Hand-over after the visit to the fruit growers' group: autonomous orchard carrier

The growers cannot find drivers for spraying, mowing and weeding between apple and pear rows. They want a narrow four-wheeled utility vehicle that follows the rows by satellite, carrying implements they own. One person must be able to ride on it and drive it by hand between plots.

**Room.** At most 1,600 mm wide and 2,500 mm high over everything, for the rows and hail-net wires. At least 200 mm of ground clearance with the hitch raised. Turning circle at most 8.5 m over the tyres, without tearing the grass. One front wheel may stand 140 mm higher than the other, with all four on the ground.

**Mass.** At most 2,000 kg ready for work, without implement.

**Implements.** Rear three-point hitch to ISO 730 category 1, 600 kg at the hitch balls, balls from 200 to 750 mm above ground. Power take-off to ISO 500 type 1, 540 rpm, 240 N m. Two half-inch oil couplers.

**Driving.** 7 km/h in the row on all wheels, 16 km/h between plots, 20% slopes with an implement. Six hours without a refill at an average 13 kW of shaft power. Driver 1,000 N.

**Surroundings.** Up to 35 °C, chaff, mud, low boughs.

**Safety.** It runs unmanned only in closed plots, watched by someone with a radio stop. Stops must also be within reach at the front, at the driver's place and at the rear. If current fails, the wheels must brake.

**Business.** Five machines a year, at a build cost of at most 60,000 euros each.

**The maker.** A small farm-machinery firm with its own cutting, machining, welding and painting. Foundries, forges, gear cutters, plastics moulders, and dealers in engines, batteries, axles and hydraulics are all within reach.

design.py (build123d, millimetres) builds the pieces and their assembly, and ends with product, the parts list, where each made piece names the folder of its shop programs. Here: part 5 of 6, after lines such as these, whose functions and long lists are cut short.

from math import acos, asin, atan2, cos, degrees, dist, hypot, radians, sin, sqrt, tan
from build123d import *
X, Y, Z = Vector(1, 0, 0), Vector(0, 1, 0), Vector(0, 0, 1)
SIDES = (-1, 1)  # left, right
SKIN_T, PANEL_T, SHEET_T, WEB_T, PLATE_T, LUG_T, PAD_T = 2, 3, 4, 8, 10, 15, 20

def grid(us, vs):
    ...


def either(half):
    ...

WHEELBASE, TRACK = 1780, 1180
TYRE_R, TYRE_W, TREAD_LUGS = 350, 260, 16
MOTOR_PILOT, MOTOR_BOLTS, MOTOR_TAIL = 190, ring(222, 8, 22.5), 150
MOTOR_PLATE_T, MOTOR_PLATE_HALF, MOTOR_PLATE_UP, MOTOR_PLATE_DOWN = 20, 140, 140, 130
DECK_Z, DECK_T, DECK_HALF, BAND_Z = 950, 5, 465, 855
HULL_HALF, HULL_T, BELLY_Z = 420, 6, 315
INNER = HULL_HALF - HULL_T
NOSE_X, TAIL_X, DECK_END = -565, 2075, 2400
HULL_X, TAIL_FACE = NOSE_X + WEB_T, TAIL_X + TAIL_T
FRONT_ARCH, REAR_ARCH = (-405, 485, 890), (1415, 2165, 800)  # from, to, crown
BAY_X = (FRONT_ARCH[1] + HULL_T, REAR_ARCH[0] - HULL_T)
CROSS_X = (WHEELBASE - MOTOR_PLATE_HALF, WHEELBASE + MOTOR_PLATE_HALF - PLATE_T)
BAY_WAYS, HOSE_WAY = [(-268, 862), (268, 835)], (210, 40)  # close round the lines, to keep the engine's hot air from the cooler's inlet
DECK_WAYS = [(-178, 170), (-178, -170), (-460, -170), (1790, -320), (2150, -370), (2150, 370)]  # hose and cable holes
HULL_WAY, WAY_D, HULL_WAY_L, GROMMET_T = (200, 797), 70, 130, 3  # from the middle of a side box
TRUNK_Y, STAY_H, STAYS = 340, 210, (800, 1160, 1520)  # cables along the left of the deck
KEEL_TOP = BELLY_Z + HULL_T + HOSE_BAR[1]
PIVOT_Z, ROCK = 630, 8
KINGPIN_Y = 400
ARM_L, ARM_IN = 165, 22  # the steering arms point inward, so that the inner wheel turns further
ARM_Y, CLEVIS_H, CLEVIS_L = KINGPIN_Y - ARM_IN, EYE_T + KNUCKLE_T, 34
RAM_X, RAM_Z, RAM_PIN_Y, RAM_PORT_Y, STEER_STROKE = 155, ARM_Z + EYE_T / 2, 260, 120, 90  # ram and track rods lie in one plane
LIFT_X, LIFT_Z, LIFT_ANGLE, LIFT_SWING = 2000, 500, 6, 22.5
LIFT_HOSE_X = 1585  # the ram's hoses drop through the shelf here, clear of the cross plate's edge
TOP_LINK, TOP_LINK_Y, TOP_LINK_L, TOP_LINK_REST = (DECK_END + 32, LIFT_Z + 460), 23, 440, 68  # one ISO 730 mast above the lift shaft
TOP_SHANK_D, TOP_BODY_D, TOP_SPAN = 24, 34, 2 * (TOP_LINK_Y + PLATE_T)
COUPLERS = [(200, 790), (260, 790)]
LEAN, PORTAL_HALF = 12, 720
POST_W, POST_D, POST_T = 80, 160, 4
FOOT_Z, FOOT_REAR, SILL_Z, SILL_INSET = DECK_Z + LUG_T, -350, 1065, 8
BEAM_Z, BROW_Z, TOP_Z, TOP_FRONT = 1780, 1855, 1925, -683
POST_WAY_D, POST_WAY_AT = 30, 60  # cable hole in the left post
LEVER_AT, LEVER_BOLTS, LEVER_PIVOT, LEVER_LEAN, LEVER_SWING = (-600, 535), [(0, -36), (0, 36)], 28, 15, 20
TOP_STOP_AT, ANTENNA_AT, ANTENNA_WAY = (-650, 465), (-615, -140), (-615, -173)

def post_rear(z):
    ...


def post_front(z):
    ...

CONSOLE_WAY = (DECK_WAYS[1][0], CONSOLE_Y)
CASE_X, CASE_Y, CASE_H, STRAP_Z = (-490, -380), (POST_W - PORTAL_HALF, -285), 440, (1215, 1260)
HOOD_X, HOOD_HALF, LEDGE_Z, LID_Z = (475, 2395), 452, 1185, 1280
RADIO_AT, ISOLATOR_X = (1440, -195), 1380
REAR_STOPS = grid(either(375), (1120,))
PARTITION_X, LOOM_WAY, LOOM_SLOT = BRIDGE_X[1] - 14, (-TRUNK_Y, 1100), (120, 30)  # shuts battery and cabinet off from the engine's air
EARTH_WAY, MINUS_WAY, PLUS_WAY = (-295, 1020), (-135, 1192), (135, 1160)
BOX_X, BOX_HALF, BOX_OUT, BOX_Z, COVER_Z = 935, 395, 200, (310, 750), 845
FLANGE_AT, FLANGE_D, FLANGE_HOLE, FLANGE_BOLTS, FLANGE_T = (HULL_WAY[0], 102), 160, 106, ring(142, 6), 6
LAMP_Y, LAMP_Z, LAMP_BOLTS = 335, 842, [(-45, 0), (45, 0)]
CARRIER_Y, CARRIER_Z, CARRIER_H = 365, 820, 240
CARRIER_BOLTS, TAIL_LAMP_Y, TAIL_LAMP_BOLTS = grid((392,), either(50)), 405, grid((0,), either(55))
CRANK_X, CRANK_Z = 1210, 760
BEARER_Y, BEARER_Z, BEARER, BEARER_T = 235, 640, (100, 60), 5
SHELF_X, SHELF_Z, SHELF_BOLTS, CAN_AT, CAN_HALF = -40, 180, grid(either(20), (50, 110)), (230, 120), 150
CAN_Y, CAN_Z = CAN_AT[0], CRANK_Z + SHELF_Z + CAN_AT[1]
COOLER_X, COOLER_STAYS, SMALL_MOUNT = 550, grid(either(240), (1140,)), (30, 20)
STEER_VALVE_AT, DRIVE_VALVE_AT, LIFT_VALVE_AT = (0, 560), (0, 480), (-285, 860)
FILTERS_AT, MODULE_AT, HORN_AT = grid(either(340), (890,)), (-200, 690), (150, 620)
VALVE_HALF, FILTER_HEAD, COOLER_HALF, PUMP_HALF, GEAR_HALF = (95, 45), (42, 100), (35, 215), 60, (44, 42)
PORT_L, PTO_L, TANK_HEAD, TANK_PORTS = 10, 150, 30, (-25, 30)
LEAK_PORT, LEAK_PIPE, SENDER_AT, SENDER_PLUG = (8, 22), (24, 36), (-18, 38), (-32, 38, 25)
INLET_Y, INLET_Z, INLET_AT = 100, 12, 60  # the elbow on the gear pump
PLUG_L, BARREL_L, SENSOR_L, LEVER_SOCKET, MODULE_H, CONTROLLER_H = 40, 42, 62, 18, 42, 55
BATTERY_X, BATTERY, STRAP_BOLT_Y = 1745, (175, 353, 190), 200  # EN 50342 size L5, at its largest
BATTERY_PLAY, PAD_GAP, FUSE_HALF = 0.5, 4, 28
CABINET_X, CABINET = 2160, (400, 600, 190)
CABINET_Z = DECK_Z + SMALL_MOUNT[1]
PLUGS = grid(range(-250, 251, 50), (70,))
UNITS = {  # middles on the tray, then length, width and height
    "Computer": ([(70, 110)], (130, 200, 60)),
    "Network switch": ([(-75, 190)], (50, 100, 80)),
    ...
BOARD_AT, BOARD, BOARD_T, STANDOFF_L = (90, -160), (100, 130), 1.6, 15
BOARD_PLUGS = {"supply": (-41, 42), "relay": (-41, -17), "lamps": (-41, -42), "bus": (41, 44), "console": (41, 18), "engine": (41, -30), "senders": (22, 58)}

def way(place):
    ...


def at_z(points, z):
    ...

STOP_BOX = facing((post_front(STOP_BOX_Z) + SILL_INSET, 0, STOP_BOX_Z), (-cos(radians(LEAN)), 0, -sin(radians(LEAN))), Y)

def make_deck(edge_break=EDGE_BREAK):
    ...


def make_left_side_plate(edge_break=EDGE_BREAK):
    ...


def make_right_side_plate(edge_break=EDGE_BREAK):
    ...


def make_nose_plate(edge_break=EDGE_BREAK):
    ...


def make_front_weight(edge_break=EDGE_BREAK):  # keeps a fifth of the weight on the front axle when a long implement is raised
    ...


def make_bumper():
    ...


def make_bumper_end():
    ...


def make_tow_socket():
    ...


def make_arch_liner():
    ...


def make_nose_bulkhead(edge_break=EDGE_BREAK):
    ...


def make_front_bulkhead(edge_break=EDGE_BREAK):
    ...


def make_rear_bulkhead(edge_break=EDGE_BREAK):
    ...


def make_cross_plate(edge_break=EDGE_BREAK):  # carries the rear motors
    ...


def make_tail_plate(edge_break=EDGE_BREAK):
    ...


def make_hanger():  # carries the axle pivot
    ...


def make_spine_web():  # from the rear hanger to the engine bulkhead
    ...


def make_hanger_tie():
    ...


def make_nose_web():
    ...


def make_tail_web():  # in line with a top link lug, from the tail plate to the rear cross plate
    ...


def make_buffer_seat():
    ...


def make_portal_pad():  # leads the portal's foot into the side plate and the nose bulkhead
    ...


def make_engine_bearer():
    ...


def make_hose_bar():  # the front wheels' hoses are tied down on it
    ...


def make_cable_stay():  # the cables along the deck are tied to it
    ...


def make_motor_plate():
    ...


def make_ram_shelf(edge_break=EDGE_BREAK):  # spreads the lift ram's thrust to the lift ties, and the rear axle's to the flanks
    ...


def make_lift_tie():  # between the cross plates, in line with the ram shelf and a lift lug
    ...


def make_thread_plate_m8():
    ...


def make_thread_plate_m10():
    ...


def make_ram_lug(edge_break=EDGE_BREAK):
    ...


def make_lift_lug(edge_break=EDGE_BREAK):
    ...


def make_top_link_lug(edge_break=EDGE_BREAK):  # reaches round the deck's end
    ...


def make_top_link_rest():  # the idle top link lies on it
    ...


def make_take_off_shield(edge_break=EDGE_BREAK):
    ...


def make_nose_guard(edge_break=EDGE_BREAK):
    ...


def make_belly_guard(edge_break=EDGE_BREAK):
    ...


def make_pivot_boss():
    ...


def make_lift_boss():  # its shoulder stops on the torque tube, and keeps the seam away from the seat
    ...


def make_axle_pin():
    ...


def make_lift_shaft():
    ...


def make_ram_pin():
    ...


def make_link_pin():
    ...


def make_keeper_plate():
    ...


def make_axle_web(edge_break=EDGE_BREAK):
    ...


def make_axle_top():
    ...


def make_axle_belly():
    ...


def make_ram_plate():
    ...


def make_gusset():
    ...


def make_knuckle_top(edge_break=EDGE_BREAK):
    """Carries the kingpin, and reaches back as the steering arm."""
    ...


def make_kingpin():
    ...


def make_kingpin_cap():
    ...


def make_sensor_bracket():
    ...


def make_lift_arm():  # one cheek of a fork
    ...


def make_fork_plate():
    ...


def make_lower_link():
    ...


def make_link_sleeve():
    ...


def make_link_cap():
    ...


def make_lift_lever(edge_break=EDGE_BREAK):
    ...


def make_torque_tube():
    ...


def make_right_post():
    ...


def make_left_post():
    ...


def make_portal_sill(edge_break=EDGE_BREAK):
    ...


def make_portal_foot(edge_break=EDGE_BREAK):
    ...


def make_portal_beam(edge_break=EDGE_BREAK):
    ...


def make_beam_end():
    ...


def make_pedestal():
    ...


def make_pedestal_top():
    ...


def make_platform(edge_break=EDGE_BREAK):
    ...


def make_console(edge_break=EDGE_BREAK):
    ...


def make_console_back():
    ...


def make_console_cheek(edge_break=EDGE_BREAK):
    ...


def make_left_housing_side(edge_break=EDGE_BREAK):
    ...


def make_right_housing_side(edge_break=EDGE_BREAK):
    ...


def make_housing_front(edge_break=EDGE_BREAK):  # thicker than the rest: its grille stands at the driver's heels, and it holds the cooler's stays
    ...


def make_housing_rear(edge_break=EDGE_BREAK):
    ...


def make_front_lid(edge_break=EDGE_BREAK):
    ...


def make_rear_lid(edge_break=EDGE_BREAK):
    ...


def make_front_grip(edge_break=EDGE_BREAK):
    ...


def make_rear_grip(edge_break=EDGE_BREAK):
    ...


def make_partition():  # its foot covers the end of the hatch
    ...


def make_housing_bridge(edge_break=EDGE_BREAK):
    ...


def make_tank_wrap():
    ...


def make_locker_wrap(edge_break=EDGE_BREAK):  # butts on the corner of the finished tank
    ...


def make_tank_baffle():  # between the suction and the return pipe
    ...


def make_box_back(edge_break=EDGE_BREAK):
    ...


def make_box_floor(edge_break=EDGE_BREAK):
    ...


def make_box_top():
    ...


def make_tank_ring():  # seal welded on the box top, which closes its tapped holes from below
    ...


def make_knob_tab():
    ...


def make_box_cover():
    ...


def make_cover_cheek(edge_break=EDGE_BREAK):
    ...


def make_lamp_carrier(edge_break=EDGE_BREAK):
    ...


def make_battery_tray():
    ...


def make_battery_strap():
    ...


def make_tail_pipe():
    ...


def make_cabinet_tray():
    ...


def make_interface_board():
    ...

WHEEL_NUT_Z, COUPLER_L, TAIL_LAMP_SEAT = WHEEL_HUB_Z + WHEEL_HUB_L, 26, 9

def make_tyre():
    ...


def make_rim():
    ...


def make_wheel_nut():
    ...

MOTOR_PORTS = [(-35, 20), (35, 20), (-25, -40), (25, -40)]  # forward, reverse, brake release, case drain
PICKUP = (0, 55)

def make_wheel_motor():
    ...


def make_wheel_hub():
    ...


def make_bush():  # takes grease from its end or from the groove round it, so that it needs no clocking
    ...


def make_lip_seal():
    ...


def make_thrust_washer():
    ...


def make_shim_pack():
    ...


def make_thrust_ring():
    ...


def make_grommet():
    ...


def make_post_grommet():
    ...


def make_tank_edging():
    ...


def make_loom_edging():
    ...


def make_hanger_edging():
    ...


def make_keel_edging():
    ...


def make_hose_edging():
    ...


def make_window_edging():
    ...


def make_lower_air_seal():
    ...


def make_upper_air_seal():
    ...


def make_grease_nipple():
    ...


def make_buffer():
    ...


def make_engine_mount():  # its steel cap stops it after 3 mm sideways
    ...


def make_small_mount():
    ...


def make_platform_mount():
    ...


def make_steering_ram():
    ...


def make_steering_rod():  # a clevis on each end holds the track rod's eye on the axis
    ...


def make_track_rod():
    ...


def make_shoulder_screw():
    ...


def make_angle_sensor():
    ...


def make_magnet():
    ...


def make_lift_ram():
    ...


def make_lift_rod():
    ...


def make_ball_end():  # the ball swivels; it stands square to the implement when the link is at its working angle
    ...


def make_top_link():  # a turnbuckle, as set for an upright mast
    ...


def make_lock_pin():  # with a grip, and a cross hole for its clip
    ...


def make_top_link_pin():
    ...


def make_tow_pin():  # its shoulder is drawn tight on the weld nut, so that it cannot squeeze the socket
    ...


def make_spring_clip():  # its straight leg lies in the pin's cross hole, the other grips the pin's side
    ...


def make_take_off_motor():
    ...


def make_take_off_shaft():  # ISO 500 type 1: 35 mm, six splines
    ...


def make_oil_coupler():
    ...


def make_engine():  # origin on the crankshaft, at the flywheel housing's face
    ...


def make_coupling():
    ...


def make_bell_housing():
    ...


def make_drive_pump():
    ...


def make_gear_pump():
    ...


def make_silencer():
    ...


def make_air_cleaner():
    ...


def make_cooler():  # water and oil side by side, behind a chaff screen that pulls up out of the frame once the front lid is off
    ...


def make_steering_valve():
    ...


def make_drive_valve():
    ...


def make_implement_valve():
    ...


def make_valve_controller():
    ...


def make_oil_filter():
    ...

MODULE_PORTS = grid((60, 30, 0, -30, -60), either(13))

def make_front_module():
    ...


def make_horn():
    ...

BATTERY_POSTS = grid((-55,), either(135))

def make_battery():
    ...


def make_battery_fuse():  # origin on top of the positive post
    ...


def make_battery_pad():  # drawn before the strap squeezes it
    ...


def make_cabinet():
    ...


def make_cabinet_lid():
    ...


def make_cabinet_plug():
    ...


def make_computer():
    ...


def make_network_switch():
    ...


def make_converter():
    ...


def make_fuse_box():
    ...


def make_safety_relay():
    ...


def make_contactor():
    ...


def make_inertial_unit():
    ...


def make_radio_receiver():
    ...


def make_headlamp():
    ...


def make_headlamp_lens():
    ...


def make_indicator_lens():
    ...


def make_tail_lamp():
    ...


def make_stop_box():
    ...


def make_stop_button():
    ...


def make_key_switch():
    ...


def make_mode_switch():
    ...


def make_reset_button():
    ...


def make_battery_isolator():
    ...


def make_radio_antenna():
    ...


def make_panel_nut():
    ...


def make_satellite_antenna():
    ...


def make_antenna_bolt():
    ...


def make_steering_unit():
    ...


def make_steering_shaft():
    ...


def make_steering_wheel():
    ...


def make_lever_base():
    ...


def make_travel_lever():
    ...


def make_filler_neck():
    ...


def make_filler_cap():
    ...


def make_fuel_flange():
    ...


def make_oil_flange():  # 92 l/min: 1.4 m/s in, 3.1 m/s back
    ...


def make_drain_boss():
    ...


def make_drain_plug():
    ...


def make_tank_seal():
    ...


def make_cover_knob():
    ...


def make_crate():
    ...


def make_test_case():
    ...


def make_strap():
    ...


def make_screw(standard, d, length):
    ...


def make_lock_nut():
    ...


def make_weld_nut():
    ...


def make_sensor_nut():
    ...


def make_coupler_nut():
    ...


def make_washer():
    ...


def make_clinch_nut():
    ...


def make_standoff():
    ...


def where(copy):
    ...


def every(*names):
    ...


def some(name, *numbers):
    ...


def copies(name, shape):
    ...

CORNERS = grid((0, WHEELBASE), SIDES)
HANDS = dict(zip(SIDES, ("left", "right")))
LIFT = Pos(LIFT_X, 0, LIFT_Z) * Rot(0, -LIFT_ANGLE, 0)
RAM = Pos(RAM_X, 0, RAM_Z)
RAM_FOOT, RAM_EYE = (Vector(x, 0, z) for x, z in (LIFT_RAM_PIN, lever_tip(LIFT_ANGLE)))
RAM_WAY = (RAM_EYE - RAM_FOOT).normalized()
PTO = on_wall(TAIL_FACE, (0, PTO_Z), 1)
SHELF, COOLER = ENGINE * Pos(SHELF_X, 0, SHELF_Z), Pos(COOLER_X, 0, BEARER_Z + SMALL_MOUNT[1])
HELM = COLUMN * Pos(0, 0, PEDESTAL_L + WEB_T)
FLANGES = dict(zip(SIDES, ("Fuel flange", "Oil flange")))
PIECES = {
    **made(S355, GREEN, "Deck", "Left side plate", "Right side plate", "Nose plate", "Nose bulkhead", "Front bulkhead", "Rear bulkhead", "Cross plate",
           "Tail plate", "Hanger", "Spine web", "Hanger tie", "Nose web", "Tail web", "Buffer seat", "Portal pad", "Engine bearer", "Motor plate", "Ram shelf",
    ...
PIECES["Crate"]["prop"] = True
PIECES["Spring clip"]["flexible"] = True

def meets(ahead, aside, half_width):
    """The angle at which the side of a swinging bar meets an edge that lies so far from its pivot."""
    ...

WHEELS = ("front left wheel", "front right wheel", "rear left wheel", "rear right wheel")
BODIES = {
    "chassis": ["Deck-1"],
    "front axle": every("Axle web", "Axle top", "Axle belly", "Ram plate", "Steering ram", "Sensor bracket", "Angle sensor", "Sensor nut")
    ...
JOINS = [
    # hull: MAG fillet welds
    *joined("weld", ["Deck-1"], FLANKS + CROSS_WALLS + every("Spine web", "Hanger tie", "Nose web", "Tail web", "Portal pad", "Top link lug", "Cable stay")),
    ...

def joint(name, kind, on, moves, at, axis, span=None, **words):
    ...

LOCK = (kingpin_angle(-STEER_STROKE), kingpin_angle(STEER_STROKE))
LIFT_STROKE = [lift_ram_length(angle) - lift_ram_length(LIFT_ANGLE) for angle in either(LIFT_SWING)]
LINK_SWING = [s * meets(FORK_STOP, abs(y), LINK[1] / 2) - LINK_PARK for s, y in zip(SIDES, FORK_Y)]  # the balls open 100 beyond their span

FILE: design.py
TOP_LINK_SWING = TOP_LINK_REST + meets(HOOD_X[1] + SKIN_T - TOP_LINK[0], LID_Z - TOP_LINK[1], TOP_BODY_D / 2)


def link_joints(k, side):
    """Clip and lock pin come out by hand; the link then swings over the implement's pin, and is locked again at LINK_WORK."""
    hand, pin, clip = HANDS[side], Plane(where(f"Lock pin-{k}")), Plane(where(f"Spring clip-{k}"))
    return [
        joint(f"{hand} link swing", "hinge", "lift frame", f"{hand} lower link", where(f"Lower link-{k}").position, pin.z_dir * side, LINK_SWING,
              holds_by=[f"Lock pin-{k}", f"Lower link-{k}"], after={f"{hand} clip": 50, f"{hand} lock pin": 160}),
        joint(f"{hand} lock pin", "slide", "lift frame", f"{hand} lock pin", pin.origin, pin.z_dir, (0, 160), comes_out=True, holds_by="hand", after={f"{hand} clip": 50}),
        joint(f"{hand} clip", "slide", "lift frame", f"{hand} clip", clip.origin, clip.x_dir, (0, 50), comes_out=True, holds_by=[f"Spring clip-{k}", f"Lock pin-{k}"]),
    ]


JOINTS = [
    joint("axle rocking", "hinge", "chassis", "front axle", (0, 0, PIVOT_Z), X, either(ROCK), holds_by="load"),
    joint("steering", "slide", "front axle", "steering rod", RAM.position, Y, either(STEER_STROKE)),
    *(joint(f"{hand} kingpin", "hinge", "front axle", f"{hand} knuckle", (0, side * KINGPIN_Y, PIVOT_Z), Z, sorted(side * a for a in LOCK))
      for side, hand in HANDS.items()),
    *(joint(f"{hand} track rod", "hinge", "steering rod", f"{hand} track rod", (RAM_X, side * RAM_PIN_Y, RAM_Z), Z) for side, hand in HANDS.items()),
    *(joint(wheel, "hinge", "chassis" if x else f"{HANDS[side]} knuckle", wheel, (x, side * TRACK / 2, TYRE_R), -Y) for wheel, (x, side) in zip(WHEELS, CORNERS)),
    joint("lift", "hinge", "chassis", "lift frame", LIFT.position, -Y, [angle - LIFT_ANGLE for angle in either(LIFT_SWING)]),
    joint("lift ram swing", "hinge", "chassis", "lift ram", RAM_FOOT, Y),
    joint("lift ram", "slide", "lift ram", "lift rod", RAM_FOOT + RAM_WAY * 300, RAM_WAY, LIFT_STROKE),
    *link_joints(1, -1), *link_joints(2, 1),
    joint("top link", "hinge", "chassis", "top link", where("Top link-1").position, -Y, (0, TOP_LINK_SWING), holds_by="hand"),
    joint("take-off", "hinge", "chassis", "take-off shaft", PTO.position, -X),  # ISO 500: clockwise, seen from behind
    joint("steering wheel", "hinge", "chassis", "steering wheel", HELM.position, way(HELM), holds_by=["Steering unit-1", "Steering shaft-1"]),
    joint("travel lever", "hinge", "chassis", "travel lever", where("Travel lever-1").position, Y, [LEVER_LEAN + a for a in either(LEVER_SWING)],
          holds_by=["Lever base-1", "Travel lever-1"]),
]

# A cable holds all of its cores, supply and return. End fittings, small plugs and the ties on stays and hose bar are left out

def lay(d, *course, abreast=((0, 0),), finish="black rubber"):
    """Lines side by side along a row of rounded corners. After a body's name the corners move with that body."""
    runs = [("chassis", [])]
    for item in course:
        if isinstance(item, str):
            runs.append((item, []))
        else:
            runs[-1][1].append(Vector(item))
    radius = 3.2 * d + max(hypot(*offset) for offset in abreast)
    stations = []
    for body, corners in runs:
        ways = [(b - a).normalized() for a, b in zip(corners, corners[1:])]
        stations.append((body, corners[0], ways[0]))
        for corner, before, after in zip(corners[1:], ways, ways[1:]):
            reach = radius * tan(radians(before.get_angle(after)) / 2)
            stations += [(body, corner - before * reach, before), (body, corner + after * reach, after)]
        stations.append((body, corners[-1], ways[-1]))
    lines, last = [[] for _ in abreast], stations[0][2]
    across = Y if abs(last.X) > 0.5 else X
    for body, point, ahead in stations:
        across -= (last + ahead) * (across.dot(ahead) / (1 + last.dot(ahead)))  # the bundle bends without twisting
        for line, (u, v) in zip(lines, abreast):
            line.append([body, [round(c, 1) for c in point + across * u + ahead.cross(across) * v], [round(c, 4) for c in ahead]])
        last = ahead
    return [{"d": d, "finish": finish, "through": line} for line in lines]


def pair(pitch):
    return grid(either(pitch / 2), (0,))


def mirror_y(side, *course):
    """A course that is given for the right side, on either side."""
    return [item if isinstance(item, str) else (item[0], side * item[1], item[2]) for item in course]


def on_copy(name, *points):
    """Points of a piece, where that copy stands."""
    return [(where(name) * Pos(*point)).position for point in points]


# The faces that hoses end on
PORT_Y, PICKUP_Z = INNER + MOTOR_PLATE_T - MOTOR_TAIL - PORT_L, TYRE_R + PICKUP[1]
VALVE_Y = VALVE_HALF[0]
(STEER_LOW, STEER_TOP), (DRIVE_LOW, DRIVE_TOP), (LIFT_LOW, _) = ([z + v for v in either(VALVE_HALF[1])] for _, z in (STEER_VALVE_AT, DRIVE_VALVE_AT, LIFT_VALVE_AT))
FILTER_X, FILTER_Y, GEAR_TOP = BAY_X[1] - FILTER_HEAD[1], FILTERS_AT[1][0] - FILTER_HEAD[0], CRANK_Z + GEAR_HALF[1]
TANK_Y, TANK_Z = HULL_HALF + FLANGE_AT[1] - TANK_HEAD, HULL_WAY[1]
SUCTION_X, RETURN_X = (BOX_X + HULL_WAY[0] + u for u in TANK_PORTS)
INLET = where("Gear pump-1").position + Vector(INLET_AT - 30, INLET_Y, INLET_Z)
LEAK_X, LEAK_Z = BOX_X + HULL_WAY[0] + LEAK_PORT[0], TANK_Z + LEAK_PORT[1]
COOLER_BACK, CAN_X = COOLER_X + COOLER_HALF[0], SHELF.position.X - CAN_HALF


def wheel_hoses(side):
    """Forward, reverse, brake release and case drain, from the drive valve to both motors of one side.
    From the front bulkhead on, the front ones hang free, 810 to 900 long, in a bow that rolls as the wheel steers; lock and rocking together leave 200 spare."""
    lines, lanes = [], ((1385, 198, 455), (1355, 174, 485), (1355, 236, 512), (1385, 218, 512))
    for (u, v), d, keel, (x, y, z) in zip(MOTOR_PORTS, (18, 18, 10, 12), (18, 46, 70, 84), lanes):
        port, bar = TYRE_R + v, KEEL_TOP + d / 2
        bow = (150, keel, port), (u - 130, keel, port), (u - 130, keel + 140, port)
        front = (1374, keel, DRIVE_LOW), (1374, keel, bar), (FRONT_ARCH[1] - 40, keel, bar), *bow, f"{HANDS[side]} knuckle", (u, PORT_Y - 30, port), (u, PORT_Y, port)
        rear = (x, VALVE_Y, z), (x, y, z), (1480, y, z), (1600, y, port), (WHEELBASE + u, y, port), (WHEELBASE + u, PORT_Y, port)
        lines += lay(d, *mirror_y(side, *front)) + lay(d, *mirror_y(side, *rear))
    return lines


def on_lift_ram(u):
    return "lift ram", *on_copy("Lift ram-1", (u, 0, 85), (u, 0, 65))


def behind_post(z, y):
    return post_rear(z) + 16, y, z


def steering_hoses():
    """Pressure, return, left and right: under the platform and up behind the right post to the hand unit."""
    x, post_y, low = DECK_WAYS[0][0], PORTAL_HALF - POST_W / 2, DECK_Z + 20
    return lay(12, (450, 20, STEER_TOP), (450, 20, 715), (380, 190, 715), (230, 190, 860), (x, 162, 860), (x, 162, low), (x, 490, low),
               behind_post(low, post_y), behind_post(1640, post_y), behind_post(1720, 590), (-610, 480, BEAM_Z), (-632, 380, 1882), (-632, 283, 1882),
               abreast=grid(either(6.5), either(6.5)))


def from_implement_valve(x, y, z):
    return (x, y, LIFT_LOW), (x, y, z)


HOSES = [
    # closed drive loop, 250 bar, with its charge filter and case drain
    *(line for s in SIDES for line in lay(24, *mirror_y(s, (1345, PUMP_HALF, 730), (1345, 150, 730), (1345, 150, 610), (1355, 65, DRIVE_TOP)))),
    *wheel_hoses(-1), *wheel_hoses(1),
    *lay(14, (1355, -PUMP_HALF, 820), (1355, -150, 820), (1355, -230, 890), (1355, -FILTER_Y, 890), abreast=pair(40)),
    *lay(14, (1385, PUMP_HALF, 835), (1385, 190, 835), (1385, 250, 878), (1385, FILTER_Y, 878)),
    # brakes: charge pressure to the drive valve, and its own line to the tank for the release oil and the motors' leak oil
    *lay(10, (1385, 0, CRANK_Z - 95), (1385, 0, DRIVE_TOP)),
    *lay(14, (BAY_X[1] - 70, 75, 500), (1020, 75, 500), (1020, 315, 500), (1020, 315, 850), (LEAK_X, 315, 850), (LEAK_X, 395, LEAK_Z), (LEAK_X, TANK_Y, LEAK_Z)),
    # oil tank to the pumps' common inlet; return through cooler and filter
    *lay(48, (SUCTION_X, TANK_Y, TANK_Z), (SUCTION_X, 310, TANK_Z), (1410, INLET_Y, 780), INLET),
    *lay(22, INLET + (2, 0, -18), (1462, PUMP_HALF - 2, 712), finish="steel"),
    *lay(14, (465, VALVE_Y, 545), (465, 278, 545), *at_z(grid((465, 660), (278,)), BAY_WAYS[1][1]), (660, 185, 760), (COOLER_BACK, 185, 760)),
    *lay(18, (COOLER_X, COOLER_HALF[1], 900), (COOLER_X, 360, 900), (FILTER_X, 360, 900)),
    *lay(33, (FILTER_X, 320, 882), (RETURN_X, 290, TANK_Z), (RETURN_X, TANK_Y, TANK_Z)),
    # steering: pump to valve, valve to ram and to the hand unit
    *lay(14, (1500, 20, GEAR_TOP), (1500, 20, 865), (1440, 100, 865), (1330, 100, 865), (1230, 255, 850), (435, 255, 850), (435, 255, 580), (435, VALVE_Y, 580)),
    *(line for s in SIDES for line in lay(12, *mirror_y(s, (460, 75, STEER_LOW), (460, 75, 450), (400, 75, 450)),
                                          "front axle", *on_copy("Steering ram-1", (65, s * RAM_PORT_Y, 15), (50, s * RAM_PORT_Y, 15)))),
    *steering_hoses(),
    # implements: pump to valve and back, lift ram, take-off motor and couplers
    *lay(21, *from_implement_valve(1595, -210, 745), (1595, -GEAR_HALF[0], 745)),
    *lay(24, (1605, LIFT_VALVE_AT[0] + VALVE_Y, 890), (1605, 105, 910), (1345, 105, 915), (1345, FILTER_Y, 900)),
    *lay(12, *from_implement_valve(1605, -245, 650), (LIFT_HOSE_X, 0, 650), (LIFT_HOSE_X, 0, 590), *on_lift_ram(150), abreast=pair(20)),
    *(line for x, z in ((1583, 672), (1608, 702)) for line in lay(21, *from_implement_valve(x, -278, z), (1760, -278, z), (1760, 0, z), (PTO.position.X - PTO_L, 0, z))),
    *(line for x, z, (y, port) in zip((1585, 1615), (726, 748), COUPLERS)
      for line in lay(12, *from_implement_valve(x, -312, z), (1825, -312, z), (1825, y + 30, z), (1950, y + 30, z), (2010, y, port), (TAIL_FACE - COUPLER_L, y, port))),
    # diesel: tank to lift pump, leak-off to tank, and lift pump through the filter to the injection pump
    *(line for u, (x, y, z) in zip(TANK_PORTS, ((810, -165, 790), (745, -175, 870))) for line in lay(
        12, (BOX_X - HULL_WAY[0] - u, -TANK_Y, TANK_Z), (BOX_X - HULL_WAY[0] - u, -300, TANK_Z), (x, -240, z), (x, y, z))),
    *lay(8, (795, -165, 805), (795, -215, 805), (666, -235, 805), (666, -235, 970), (666, -200, 970)),
    *lay(8, (684, -200, 970), (684, -235, 970), (780, -235, 930), (780, -175, 930)),
    # coolant, the exhaust's flexible pipe, and intake air, which is drawn in by the rear slots and cools cabinet and battery on its way
    *lay(62, (CAN_X + 2 * CAN_HALF + 30, -CAN_Y, CAN_Z), (PARTITION_X + DECK_T, -CAN_Y, CAN_Z)),
    *lay(30, (COOLER_BACK, -165, 1120), (650, -165, 1120), (712, -98, 1050)),
    *lay(30, (COOLER_BACK, -165, 710), (680, -165, 710), (750, -114, 760)),
    *lay(45, (CAN_X, -CAN_Y, CAN_Z), (930, -CAN_Y, CAN_Z), (850, -148, 1037)),

    *lay(45, (CAN_X, CAN_Y, CAN_Z), (930, CAN_Y, CAN_Z), (860, 153, 1030), finish="stainless steel"),
]

# The cabinet's plugs, from left to right
EARTH, REAR_BUS, TAIL_LIGHT, ENGINE_LOOM, FRONT_BUS, FRONT_STOP, RECEIVER, DESK_LOOM, RADIO, REAR_STOP, SUPPLY = (y for y, _ in PLUGS)
PLUG_X, PLUG_Z = CABINET_X - CABINET[0] / 2 - PLUG_L, CABINET_Z + PLUGS[0][1]
TRUNK_X, TIER, NOSE_LANE_Y, SILL_LANE_Z, BEAM_LANE_Z = 1875, 15, -265, FOOT_Z + POST_WAY_AT * cos(radians(LEAN)), 1838
MINUS = on_copy("Battery-1", (*BATTERY_POSTS[0], BATTERY[2] - 2))[0]
STARTER_FUSE, CABINET_FUSE = on_copy("Battery fuse-1", (-FUSE_HALF, 0, 19), (0, 35, 19))
LIVE = "#b02020 rubber"


def from_plug(y, z, side=-1, lane=TRUNK_Y):
    """Out of the cabinet and along its face, at height z, to a lane on the deck."""
    return (PLUG_X, y, PLUG_Z), (TRUNK_X, y, PLUG_Z), (TRUNK_X, y + side * 45, z), (TRUNK_X, side * lane, z)


def to_front(y, tier, nose_x=None):
    """The left trunk: along the deck, down through the hatch, forward through bulkhead and hangers, and on into the nose."""
    x, high, low = 640 - TIER * tier, 1085 + TIER * tier, 840 + TIER * tier
    course = *from_plug(y, high), (x, -TRUNK_Y, high), (x, -280, low), (440, NOSE_LANE_Y, low), (200, -190, low)
    return (*course, (-115, -190, low), (-330, NOSE_LANE_Y, low), (nose_x, NOSE_LANE_Y, low)) if nose_x else course


def up_the_post(offset):
    """From inside the sill, through the left post into the beam."""
    post_y, top = POST_W / 2 - PORTAL_HALF, BEAM_LANE_Z + 12
    return [((post_front(z) + post_rear(z)) / 2 + offset, y, z) for y, z in ((-240, SILL_LANE_Z), (post_y, SILL_LANE_Z), (post_y, top), (-500, top))]


def from_module(port, reach):
    return on_copy("Front module-1", (*MODULE_PORTS[port], MODULE_H), (*MODULE_PORTS[port], MODULE_H + reach))


def from_controller(y, row, x):
    z = LIFT_VALVE_AT[1] + 8 * row
    return (CROSS_X[1] - CONTROLLER_H, y, z), (x, y, z)


def from_fitting(name, reach=40, aside=0):
    """Out of the contact block of a 22 mm fitting."""
    return on_copy(name, (aside, 0, -BARREL_L), (aside, 0, -BARREL_L - reach))


def from_receiver(offset, z):
    x, y = ANTENNA_WAY
    return (x + offset, y, TOP_Z), (x + offset, y, z)


def inside(name, u=0, v=0, copy=1):
    """A terminal on top of a unit in the cabinet."""
    return on_copy(f"{name}-{copy}", (u, v, UNITS[name][1][2]))[0]


def on_board(name):
    return on_copy("Interface board-1", (*BOARD_PLUGS[name], BOARD_T + 9))[0]


def jumper(start, end, tier, d=4):
    """A lead in the cabinet, from the back of a plug (given by its y) or from a terminal, over to another terminal."""
    first = [start] if isinstance(start, Vector) else [Vector(PLUG_X + PLUG_L + reach, start, PLUG_Z) for reach in (10, 35)]
    z = 1102 + 7 * tier
    return lay(d, *first, (first[-1].X, first[-1].Y, z), (end.X, end.Y, z), end, finish="#8a8d90 plastic")


def front_leads(side):
    """From the front module to the headlamp, the angle sensor and the wheel pickup of one side."""
    first = 3 + 3 * side
    return [
        *lay(6, *from_module(first + 2, 60), (-513, side * LAMP_Y, LAMP_Z), (NOSE_X, side * LAMP_Y, LAMP_Z)),
        *lay(5, *from_module(first + 1, 75), *mirror_y(side, (-528, 255, 825), (-330, 255, 825), (-130, 225, 845), (-70, 225, 845)),
             "front axle", *on_copy(f"Angle sensor-{1 + (side > 0)}", (0, 0, SENSOR_L + 10), (0, 0, SENSOR_L))),
        *lay(5, *from_module(first, 50), *mirror_y(side, (-503, 40, PICKUP_Z), (130, 40, PICKUP_Z), (130, 170, PICKUP_Z),  # a free bow, like the hoses'
                                                   f"{HANDS[side]} knuckle", (0, PORT_Y - 20, PICKUP_Z), (0, PORT_Y, PICKUP_Z))),
    ]


def from_sender(side):
    """From a tank's sender into the hull, beside the suction hose."""
    _, v, z = SENDER_PLUG
    return on_copy(f"{FLANGES[side]}-1", SENDER_PLUG, (-55, v, z), (-55, -160, z))


def tail_lamp_lead(side):
    hole = DECK_WAYS[5]
    return lay(6, *from_plug(TAIL_LIGHT + 4 * side, 985, side, hole[1]),
               *mirror_y(side, (*hole, 985), (*hole, CARRIER_Z), (2300, TAIL_LAMP_Y, CARRIER_Z), (DECK_END, TAIL_LAMP_Y, CARRIER_Z)))


LEADS = [
    # plus: from the fuses on the battery to starter and cabinet, and from the alternator to the starter
    *lay(12, STARTER_FUSE, (1545, *PLUS_WAY), (1330, 20, 1000), (1260, 120, 885), (1195, 185, 850), (1090, 170, 850), finish=LIVE),
    *lay(8, (PLUG_X, SUPPLY, PLUG_Z), (CABINET_FUSE.X, SUPPLY, PLUG_Z), (CABINET_FUSE.X, SUPPLY, CABINET_FUSE.Z), CABINET_FUSE, finish=LIVE),
    *lay(8, (780, 168, 930), (900, 180, 930), (930, 170, 850), (980, 165, 850), finish=LIVE),
    # minus: through the isolator to engine and cabinet, and from the engine to the hull
    *lay(12, MINUS, (MINUS.X, *MINUS_WAY), (1540, *MINUS_WAY), (1460, -283, MINUS_WAY[1]), (ISOLATOR_X + 9, -283, MINUS_WAY[1])),
    *lay(12, *from_fitting("Battery isolator-1", 55), (ISOLATOR_X, -60, 1010), (1290, -60, 920), (CRANK_X, -60, 920)),
    *lay(8, (PLUG_X, EARTH, PLUG_Z), (1760, EARTH, PLUG_Z), (1680, *EARTH_WAY), (1480, *EARTH_WAY), (ISOLATOR_X, -310, 1100), (ISOLATOR_X, -290, 1184)),
    *lay(8, (950, -115, 700), (950, -BEARER_Y, 700), (950, -BEARER_Y, BEARER_Z)),
    # injection pump and glow relay, starter relay, the engine's senders and the fuel level
    *lay(9, *from_plug(ENGINE_LOOM - 4, 1070), (880, -TRUNK_Y, 1070), (880, -300, 920), (880, -175, 920)),
    *lay(5, *from_plug(ENGINE_LOOM + 4, 1055), (1300, -TRUNK_Y, 1055), (1300, -300, 965), (1240, -100, 965), (1240, 60, 955), (1225, 165, 900), (1050, 175, 872)),
    *lay(6, (900, -175, 890), (900, -205, 890), (1045, -205, 910), (1045, -140, 910)),
    *lay(5, *from_sender(-1), (860, -260, 890), (860, -175, 890)),
    # rear bus: valve controller, implement valve, swash control, drive valve, lift sensor, rear pickups and the oil tank's sender
    *lay(9, *from_plug(REAR_BUS, 1000, lane=-DECK_WAYS[3][1]), (*DECK_WAYS[3], 1000), *reversed(from_controller(DECK_WAYS[3][1], 1, DECK_WAYS[3][0]))),
    *lay(7, *from_controller(-275, 1, 1790), (1700, -125, 835), (1540, -125, 835), (1540, -201, LIFT_VALVE_AT[1])),
    *lay(6, *from_controller(-250, 1, 1810), (1710, -90, 845), (1520, -80, 845), (1480, -20, 875), (1440, -20, 875)),
    *lay(6, *from_controller(-275, -1, 1790), (1700, -110, 790), (1660, -100, 690), (1300, -100, 665), (1300, -30, 560), (1300, -30, 498)),
    *lay(5, *from_controller(-300, -1, 1790), (1790, -200, 620), (1700, 0, 620), (1700, 0, 580), *on_lift_ram(205)),
    *lay(5, *from_controller(-320, -1, 1795), (1795, -230, 600), (WHEELBASE, -200, PICKUP_Z), (WHEELBASE, -PORT_Y, PICKUP_Z)),
    *lay(5, *from_controller(-250, -1, 1830), (1830, 150, 800), (1795, 190, 780), (WHEELBASE, 200, PICKUP_Z), (WHEELBASE, PORT_Y, PICKUP_Z)),
    *lay(5, *from_controller(-300, 1, 1825), (1825, -250, 905), (1825, 120, 905), (1700, 120, 800), (1620, 120, 800), (1560, 215, 730),
         (1080, 235, 730), *reversed(from_sender(1))),
    # front bus: module, headlamps, angle sensors, front pickups, horn, steering valve and travel lever
    *lay(9, *to_front(FRONT_BUS, 0, -490), *reversed(from_module(3, 37))),
    *front_leads(-1), *front_leads(1),
    *lay(5, *from_module(4, 25), (-478, -100, HORN_AT[1]), *on_copy("Horn-1", (100, 0, 12), (55, 0, 12))),
    *lay(6, *from_module(5, 30), (-483, -250, 790), (-330, -250, 790), (-130, -150, 835), (300, -150, 835), (300, -150, 600), (300, -55, 560), (360, -55, 560)),
    *lay(6, *from_module(9, 22), (-475, -150, SILL_LANE_Z), *up_the_post(-7), (-685, -400, BEAM_LANE_Z), (-685, LEVER_AT[1], BEAM_LANE_Z),
         *on_copy("Lever base-1", (0, 0, -75), (0, 0, -LEVER_SOCKET))),
    # stop circuit and hold-to-run trigger, two channels each
    *lay(5, *on_copy("Lever base-1", (0, -5, -LEVER_SOCKET), (0, -5, -65)), *reversed(from_fitting("Stop button-2", 23, 6))),
    *lay(6, *to_front(FRONT_STOP, 1, -460), (-460, -160, 900), (-460, -160, 1010), (-460, 4, 1010), STOP_BOX.position + Y * 4),
    *lay(6, STOP_BOX.position - Y * 4, (-480, -4, 1022), (-425, -100, 1040), *up_the_post(7), (-610, -380, BEAM_LANE_Z), (-675, -280, BEAM_LANE_Z),
         (-675, TOP_STOP_AT[1], BEAM_LANE_Z), from_fitting("Stop button-2")[0]),
    *lay(6, *from_plug(REAR_STOP, 1100, 1, REAR_STOPS[1][0]), *reversed(from_fitting("Stop button-4"))),
    *lay(6, from_fitting("Stop button-4")[0], (2290, 330, 1175), (2290, -330, 1175), from_fitting("Stop button-3")[0]),
    # receiver, test case, console, radio and tail lamps
    *lay(6, *to_front(RECEIVER, 2, -445), (-445, -180, 910), (-445, -180, SILL_LANE_Z), *up_the_post(0)[1:], (-630, -300, 1870), *reversed(from_receiver(-5, 1870))),
    *lay(9, *from_receiver(4, 1850), (-580, -350, 1815), (-470, -460, 1530), (-470, -460, SILL_Z + CASE_H)),
    *lay(7, *to_front(DESK_LOOM, 3), (DECK_WAYS[1][0], -180, 885), (*DECK_WAYS[1], 980), (*CONSOLE_WAY, 980), (*CONSOLE_WAY, 1100),
         *reversed(from_fitting("Key switch-1"))),
    *lay(4, *from_fitting("Key switch-1", 30, 6), *reversed(from_fitting("Mode switch-1", 30, -6))),
    *lay(4, *from_fitting("Mode switch-1", 30, 6), *reversed(from_fitting("Reset button-1", 30, -6))),
    *lay(6, *from_plug(RADIO, 1145), (1560, -TRUNK_Y, 1145), (*RADIO_AT, 1145), from_fitting("Radio antenna-1")[0]),
    *tail_lamp_lead(-1), *tail_lamp_lead(1),
    # in the cabinet: supply, then data, then the stop circuit and the board's outputs
    *jumper(EARTH, inside("Fuse box", -15, -50), -1, 6), *jumper(SUPPLY, inside("Fuse box", -15, 50), 6, 6),
    *jumper(REAR_BUS - 7, inside("Fuse box", -20, -30), -4), *jumper(FRONT_BUS - 7, inside("Fuse box", -20, 20), -4),
    *jumper(inside("Fuse box", 15, 50), inside("Converter", 6, -50), -5), *jumper(inside("Fuse box", 15, -50), inside("Safety relay", 0, -45), 0),
    *jumper(inside("Fuse box", 15, 25), on_board("supply"), 0),
    *jumper(inside("Converter", 18, 0), inside("Computer", -60, -60), -5), *jumper(inside("Converter", 6, 50), inside("Network switch", 0, -35), -2),
    *jumper(inside("Network switch", 10, 20), inside("Computer", -60, 80), -2), *jumper(RECEIVER, inside("Network switch", -10, 0), -1),
    *jumper(inside("Computer", 61, -80), on_board("bus") + X * 6, -4), *jumper(inside("Inertial unit"), inside("Computer", 60, -50), -3),
    *jumper(inside("Radio receiver", 20, 0), inside("Computer", 20, -80), -4), *jumper(RADIO, inside("Radio receiver", -10, 10), 2),
    *jumper(REAR_BUS + 7, on_board("bus") - Y * 6, 7), *jumper(FRONT_BUS + 7, on_board("bus") + Y * 6, 7),
    *jumper(inside("Safety relay", 12, 0), on_board("relay"), 0),
    *jumper(inside("Fuse box", -20, 35), inside("Contactor", 10, 20), -3, 6), *jumper(inside("Contactor", 0, -20), inside("Contactor", 0, 20, 2), -6, 6),
    *jumper(REAR_BUS, inside("Contactor", 10, -22, 2), 1), *jumper(FRONT_BUS, inside("Contactor", -10, -10, 2), 1),
    *jumper(inside("Safety relay", -10, 5), inside("Contactor", 15, -5), 0), *jumper(inside("Safety relay", -10, -25), inside("Contactor", 15, 0, 2), 0),
    *jumper(DESK_LOOM - 7, inside("Fuse box", 0, 60), 3), *jumper(DESK_LOOM + 7, inside("Safety relay", 10, 25), 5),
    *jumper(FRONT_STOP, inside("Safety relay", -10, 20), 2), *jumper(REAR_STOP, inside("Safety relay", 10, 45), 3),
    *jumper(inside("Radio receiver", -20, -10), inside("Safety relay", -10, 48), -1),
    *jumper(TAIL_LIGHT, on_board("lamps"), 4), *jumper(ENGINE_LOOM, on_board("engine"), 5), *jumper(DESK_LOOM, on_board("console"), 4),
    *jumper(ENGINE_LOOM + 7, on_board("senders"), 8),
]


if __name__ == "__main__":
    assembly = Compound(children=[
        *copies("Deck", make_deck()),  # Deck
        *copies("Left side plate", make_left_side_plate()),  # Left side plate
        *copies("Right side plate", make_right_side_plate()),  # Right side plate
        *copies("Nose plate", make_nose_plate()),  # Nose plate
        *copies("Nose bulkhead", make_nose_bulkhead()),  # Nose bulkhead
        *copies("Front bulkhead", make_front_bulkhead()),  # Front bulkhead
        *copies("Rear bulkhead", make_rear_bulkhead()),  # Rear bulkhead
        *copies("Cross plate", make_cross_plate()),  # Cross plate
        *copies("Tail plate", make_tail_plate()),  # Tail plate
        *copies("Hanger", make_hanger()),  # Hanger
        *copies("Spine web", make_spine_web()),  # Spine web
        *copies("Hanger tie", make_hanger_tie()),  # Hanger tie
        *copies("Nose web", make_nose_web()),  # Nose web
        *copies("Tail web", make_tail_web()),  # Tail web
        *copies("Buffer seat", make_buffer_seat()),  # Buffer seat
        *copies("Portal pad", make_portal_pad()),  # Portal pad
        *copies("Engine bearer", make_engine_bearer()),  # Engine bearer
        *copies("Motor plate", make_motor_plate()),  # Motor plate
        *copies("Ram shelf", make_ram_shelf()),  # Ram shelf
        *copies("Ram lug", make_ram_lug()),  # Ram lug
        *copies("Lift lug", make_lift_lug()),  # Lift lug
        *copies("Top link lug", make_top_link_lug()),  # Top link lug
        *copies("Tow socket", make_tow_socket()),  # Tow socket
        *copies("Pivot boss", make_pivot_boss()),  # Pivot boss
        *copies("Axle web", make_axle_web()),  # Axle web
        *copies("Axle top", make_axle_top()),  # Axle top
        *copies("Axle belly", make_axle_belly()),  # Axle belly
        *copies("Ram plate", make_ram_plate()),  # Ram plate
        *copies("Gusset", make_gusset()),  # Gusset
        *copies("Knuckle top", make_knuckle_top()),  # Knuckle top
        *copies("Lift arm", make_lift_arm()),  # Lift arm
        *copies("Lift lever", make_lift_lever()),  # Lift lever
        *copies("Torque tube", make_torque_tube()),  # Torque tube
        *copies("Lift tie", make_lift_tie()),  # Lift tie
        *copies("Lift boss", make_lift_boss()),  # Lift boss
        *copies("Fork plate", make_fork_plate()),  # Fork plate
        *copies("Lower link", make_lower_link()),  # Lower link
        *copies("Link sleeve", make_link_sleeve()),  # Link sleeve
        *copies("Link cap", make_link_cap()),  # Link cap
        *copies("Top link rest", make_top_link_rest()),  # Top link rest
        *copies("Front weight", make_front_weight()),  # Front weight
        *copies("Thread plate M8", make_thread_plate_m8()),  # Thread plate M8
        *copies("Thread plate M10", make_thread_plate_m10()),  # Thread plate M10
        *copies("Bumper", make_bumper()),  # Bumper
        *copies("Bumper end", make_bumper_end()),  # Bumper end
        *copies("Arch liner", make_arch_liner()),  # Arch liner
        *copies("Take-off shield", make_take_off_shield()),  # Take-off shield
        *copies("Nose guard", make_nose_guard()),  # Nose guard
        *copies("Belly guard", make_belly_guard()),  # Belly guard
        *copies("Hose bar", make_hose_bar()),  # Hose bar
        *copies("Cable stay", make_cable_stay()),  # Cable stay
        *copies("Left post", make_left_post()),  # Left post
        *copies("Right post", make_right_post()),  # Right post
        *copies("Portal sill", make_portal_sill()),  # Portal sill
        *copies("Portal foot", make_portal_foot()),  # Portal foot
        *copies("Portal beam", make_portal_beam()),  # Portal beam
        *copies("Beam end", make_beam_end()),  # Beam end
        *copies("Pedestal", make_pedestal()),  # Pedestal
        *copies("Pedestal top", make_pedestal_top()),  # Pedestal top
        *copies("Platform", make_platform()),  # Platform
        *copies("Tank wrap", make_tank_wrap()),  # Tank wrap
        *copies("Locker wrap", make_locker_wrap()),  # Locker wrap
        *copies("Box back", make_box_back()),  # Box back
        *copies("Box floor", make_box_floor()),  # Box floor
        *copies("Box top", make_box_top()),  # Box top
        *copies("Tank ring", make_tank_ring()),  # Tank ring
        *copies("Knob tab", make_knob_tab()),  # Knob tab
        *copies("Tank baffle", make_tank_baffle()),  # Tank baffle
        *copies("Lamp carrier", make_lamp_carrier()),  # Lamp carrier
        *copies("Box cover", make_box_cover()),  # Box cover
        *copies("Cover cheek", make_cover_cheek()),  # Cover cheek
        *copies("Left housing side", make_left_housing_side()),  # Left housing side
        *copies("Right housing side", make_right_housing_side()),  # Right housing side
        *copies("Housing front", make_housing_front()),  # Housing front
        *copies("Housing rear", make_housing_rear()),  # Housing rear
        *copies("Housing bridge", make_housing_bridge()),  # Housing bridge
        *copies("Front lid", make_front_lid()),  # Front lid
        *copies("Rear lid", make_rear_lid()),  # Rear lid
        *copies("Front grip", make_front_grip()),  # Front grip
        *copies("Rear grip", make_rear_grip()),  # Rear grip
        *copies("Partition", make_partition()),  # Partition
        *copies("Console", make_console()),  # Console
        *copies("Console back", make_console_back()),  # Console back
        *copies("Console cheek", make_console_cheek()),  # Console cheek
        *copies("Keeper plate", make_keeper_plate()),  # Keeper plate
        *copies("Sensor bracket", make_sensor_bracket()),  # Sensor bracket
        *copies("Battery tray", make_battery_tray()),  # Battery tray
        *copies("Battery strap", make_battery_strap()),  # Battery strap
        *copies("Cabinet tray", make_cabinet_tray()),  # Cabinet tray
        *copies("Kingpin", make_kingpin()),  # Kingpin
        *copies("Axle pin", make_axle_pin()),  # Axle pin
        *copies("Lift shaft", make_lift_shaft()),  # Lift shaft
        *copies("Ram pin", make_ram_pin()),  # Ram pin
        *copies("Link pin", make_link_pin()),  # Link pin
        *copies("Tail pipe", make_tail_pipe()),  # Tail pipe
        *copies("Kingpin cap", make_kingpin_cap()),  # Kingpin cap
        *copies("Interface board", make_interface_board()),  # Interface board
        *copies("Tyre", make_tyre()),  # Tyre
        *copies("Rim", make_rim()),  # Rim
        *copies("Wheel nut", make_wheel_nut()),  # Wheel nut
        *copies("Wheel motor", make_wheel_motor()),  # Wheel motor
        *copies("Wheel hub", make_wheel_hub()),  # Wheel hub
        *copies("Bush", make_bush()),  # Bush
        *copies("Lip seal", make_lip_seal()),  # Lip seal
        *copies("Thrust washer", make_thrust_washer()),  # Thrust washer
        *copies("Shim pack", make_shim_pack()),  # Shim pack
        *copies("Thrust ring", make_thrust_ring()),  # Thrust ring
        *copies("Grease nipple", make_grease_nipple()),  # Grease nipple
        *copies("Grommet", make_grommet()),  # Grommet
        *copies("Post grommet", make_post_grommet()),  # Post grommet
        *copies("Tank edging", make_tank_edging()),  # Tank edging
        *copies("Loom edging", make_loom_edging()),  # Loom edging
        *copies("Hanger edging", make_hanger_edging()),  # Hanger edging
        *copies("Lower air seal", make_lower_air_seal()),  # Lower air seal
        *copies("Upper air seal", make_upper_air_seal()),  # Upper air seal
        *copies("Battery pad", make_battery_pad()),  # Battery pad
        *copies("Keel edging", make_keel_edging()),  # Keel edging
        *copies("Hose edging", make_hose_edging()),  # Hose edging
        *copies("Window edging", make_window_edging()),  # Window edging
        *copies("Buffer", make_buffer()),  # Buffer
        *copies("Engine mount", make_engine_mount()),  # Engine mount
        *copies("Small mount", make_small_mount()),  # Small mount
        *copies("Platform mount", make_platform_mount()),  # Platform mount
        *copies("Steering ram", make_steering_ram()),  # Steering ram
        *copies("Steering rod", make_steering_rod()),  # Steering rod
        *copies("Track rod", make_track_rod()),  # Track rod
        *copies("Shoulder screw", make_shoulder_screw()),  # Shoulder screw
        *copies("Angle sensor", make_angle_sensor()),  # Angle sensor
        *copies("Lift ram", make_lift_ram()),  # Lift ram
        *copies("Lift rod", make_lift_rod()),  # Lift rod
        *copies("Ball end", make_ball_end()),  # Ball end
        *copies("Top link", make_top_link()),  # Top link
        *copies("Top link pin", make_top_link_pin()),  # Top link pin
        *copies("Tow pin", make_tow_pin()),  # Tow pin
        *copies("Lock pin", make_lock_pin()),  # Lock pin
        *copies("Spring clip", make_spring_clip()),  # Spring clip
        *copies("Weld nut", make_weld_nut()),  # Weld nut
        *copies("Take-off motor", make_take_off_motor()),  # Take-off motor
        *copies("Take-off shaft", make_take_off_shaft()),  # Take-off shaft
        *copies("Oil coupler", make_oil_coupler()),  # Oil coupler
        *copies("Engine", make_engine()),  # Engine
        *copies("Coupling", make_coupling()),  # Coupling
        *copies("Bell housing", make_bell_housing()),  # Bell housing
        *copies("Drive pump", make_drive_pump()),  # Drive pump
        *copies("Gear pump", make_gear_pump()),  # Gear pump
        *copies("Silencer", make_silencer()),  # Silencer
        *copies("Air cleaner", make_air_cleaner()),  # Air cleaner
        *copies("Cooler", make_cooler()),  # Cooler
        *copies("Steering valve", make_steering_valve()),  # Steering valve
        *copies("Drive valve", make_drive_valve()),  # Drive valve
        *copies("Implement valve", make_implement_valve()),  # Implement valve
        *copies("Valve controller", make_valve_controller()),  # Valve controller
        *copies("Oil filter", make_oil_filter()),  # Oil filter
        *copies("Front module", make_front_module()),  # Front module
        *copies("Horn", make_horn()),  # Horn
        *copies("Battery", make_battery()),  # Battery
        *copies("Battery fuse", make_battery_fuse()),  # Battery fuse
        *copies("Cabinet", make_cabinet()),  # Cabinet
        *copies("Cabinet lid", make_cabinet_lid()),  # Cabinet lid
        *copies("Cabinet plug", make_cabinet_plug()),  # Cabinet plug
        *copies("Computer", make_computer()),  # Computer
        *copies("Network switch", make_network_switch()),  # Network switch
        *copies("Converter", make_converter()),  # Converter
        *copies("Fuse box", make_fuse_box()),  # Fuse box
        *copies("Safety relay", make_safety_relay()),  # Safety relay
        *copies("Contactor", make_contactor()),  # Contactor
        *copies("Inertial unit", make_inertial_unit()),  # Inertial unit
        *copies("Radio receiver", make_radio_receiver()),  # Radio receiver
        *copies("Headlamp", make_headlamp()),  # Headlamp
        *copies("Headlamp lens", make_headlamp_lens()),  # Headlamp lens
        *copies("Indicator lens", make_indicator_lens()),  # Indicator lens
        *copies("Tail lamp", make_tail_lamp()),  # Tail lamp
        *copies("Stop box", make_stop_box()),  # Stop box
        *copies("Stop button", make_stop_button()),  # Stop button
        *copies("Key switch", make_key_switch()),  # Key switch
        *copies("Mode switch", make_mode_switch()),  # Mode switch
        *copies("Reset button", make_reset_button()),  # Reset button
        *copies("Battery isolator", make_battery_isolator()),  # Battery isolator
        *copies("Radio antenna", make_radio_antenna()),  # Radio antenna
        *copies("Panel nut", make_panel_nut()),  # Panel nut
        *copies("Satellite antenna", make_satellite_antenna()),  # Satellite antenna
        *copies("Antenna bolt", make_antenna_bolt()),  # Antenna bolt
        *copies("Steering unit", make_steering_unit()),  # Steering unit
        *copies("Steering shaft", make_steering_shaft()),  # Steering shaft
        *copies("Steering wheel", make_steering_wheel()),  # Steering wheel
        *copies("Lever base", make_lever_base()),  # Lever base
        *copies("Travel lever", make_travel_lever()),  # Travel lever
        *copies("Filler neck", make_filler_neck()),  # Filler neck
        *copies("Filler cap", make_filler_cap()),  # Filler cap
        *copies("Fuel flange", make_fuel_flange()),  # Fuel flange
        *copies("Oil flange", make_oil_flange()),  # Oil flange
        *copies("Drain boss", make_drain_boss()),  # Drain boss
        *copies("Drain plug", make_drain_plug()),  # Drain plug
        *copies("Cover knob", make_cover_knob()),  # Cover knob
        *copies("Crate", make_crate()),  # Crate
        *copies("Test case", make_test_case()),  # Test case
        *copies("Strap", make_strap()),  # Strap
        *copies("Magnet", make_magnet()),  # Magnet
        *copies("Clinch nut", make_clinch_nut()),  # Clinch nut
        *copies("Standoff", make_standoff()),  # Standoff
        *copies("Lock nut", make_lock_nut()),  # Lock nut
        *copies("Washer", make_washer()),  # Washer
        *copies("Sensor nut", make_sensor_nut()),  # Sensor nut
        *copies("Coupler nut", make_coupler_nut()),  # Coupler nut
        *copies("Tank seal", make_tank_seal()),  # Tank seal
        *copies("Cap screw M8x20", make_screw("ISO4762", 8, 20)),  # Cap screw M8x20
        *copies("Cap screw M12x35", make_screw("ISO4762", 12, 35)),  # Cap screw M12x35
        *copies("Bolt M10x20", make_screw("ISO4017", 10, 20)),  # Bolt M10x20
        *copies("Cap screw M12x45", make_screw("ISO4762", 12, 45)),  # Cap screw M12x45
        *copies("Cap screw M8x16", make_screw("ISO4762", 8, 16)),  # Cap screw M8x16
        *copies("Cap screw M12x30", make_screw("ISO4762", 12, 30)),  # Cap screw M12x30
        *copies("Bolt M10x25", make_screw("ISO4017", 10, 25)),  # Bolt M10x25
        *copies("Button screw M6x20", make_screw("ISO7380", 6, 20)),  # Button screw M6x20
        *copies("Button screw M6x16", make_screw("ISO7380", 6, 16)),  # Button screw M6x16
        *copies("Cap screw M3x8", make_screw("ISO4762", 3, 8)),  # Cap screw M3x8
        *copies("Cap screw M5x8", make_screw("ISO4762", 5, 8)),  # Cap screw M5x8
        *copies("Button screw M6x12", make_screw("ISO7380", 6, 12)),  # Button screw M6x12
        *copies("Cap screw M4x10", make_screw("ISO4762", 4, 10)),  # Cap screw M4x10
        *copies("Bolt M16x40", make_screw("ISO4017", 16, 40)),  # Bolt M16x40
        *copies("Button screw M8x16", make_screw("ISO7380", 8, 16)),  # Button screw M8x16
        *copies("Button screw M6x10", make_screw("ISO7380", 6, 10)),  # Button screw M6x10
        *copies("Cap screw M8x25", make_screw("ISO4762", 8, 25)),  # Cap screw M8x25
    ])

    product = {
        "name": "Autonomous orchard carrier",
        "yearly": 5,
        "pieces": PIECES,
        "bodies": BODIES,
        "joins": JOINS,
        "joints": JOINTS,

        "loops": [
            *({"between": [f"{hand} track rod", f"{hand} knuckle"], "at": [ARM_L, side * ARM_Y, RAM_Z], "axis": [0, 0, 1]}
              for side, hand in HANDS.items()),
            {"between": ["lift rod", "lift frame"], "at": list(RAM_EYE), "axis": [0, 1, 0]},
        ],
        "stops": [
            *({"joint": "axle rocking", "at": side * ROCK, "between": ["Axle top-1", buffer]} for side, buffer in zip(SIDES, every("Buffer"))),
            *({"joint": "steering", "at": end, "between": ["Steering rod-1", "Steering ram-1"]} for end in either(STEER_STROKE)),
            *({"joint": "lift ram", "at": round(end, 2), "between": ["Lift rod-1", "Lift ram-1"]} for end in LIFT_STROKE),
            *({"joint": f"{hand} link swing", "at": round(end, 2), "between": [f"Lower link-{k}", arm]}
              for k, hand in enumerate(HANDS.values(), 1) for end, arm in zip(LINK_SWING, some("Lift arm", 2 * k - 1, 2 * k))),
            *({"joint": "top link", "at": round(end, 2), "between": ["Top link-1", stop]} for end, stop in ((0, "Top link rest-1"), (TOP_LINK_SWING, "Housing rear-1"))),
            *({"joint": "travel lever", "at": LEVER_LEAN + end, "between": ["Travel lever-1", "Lever base-1"]} for end in either(LEVER_SWING)),
        ],
        "bends": [list(pair) for pair in zip(every("Spring clip"), every("Lock pin"))],
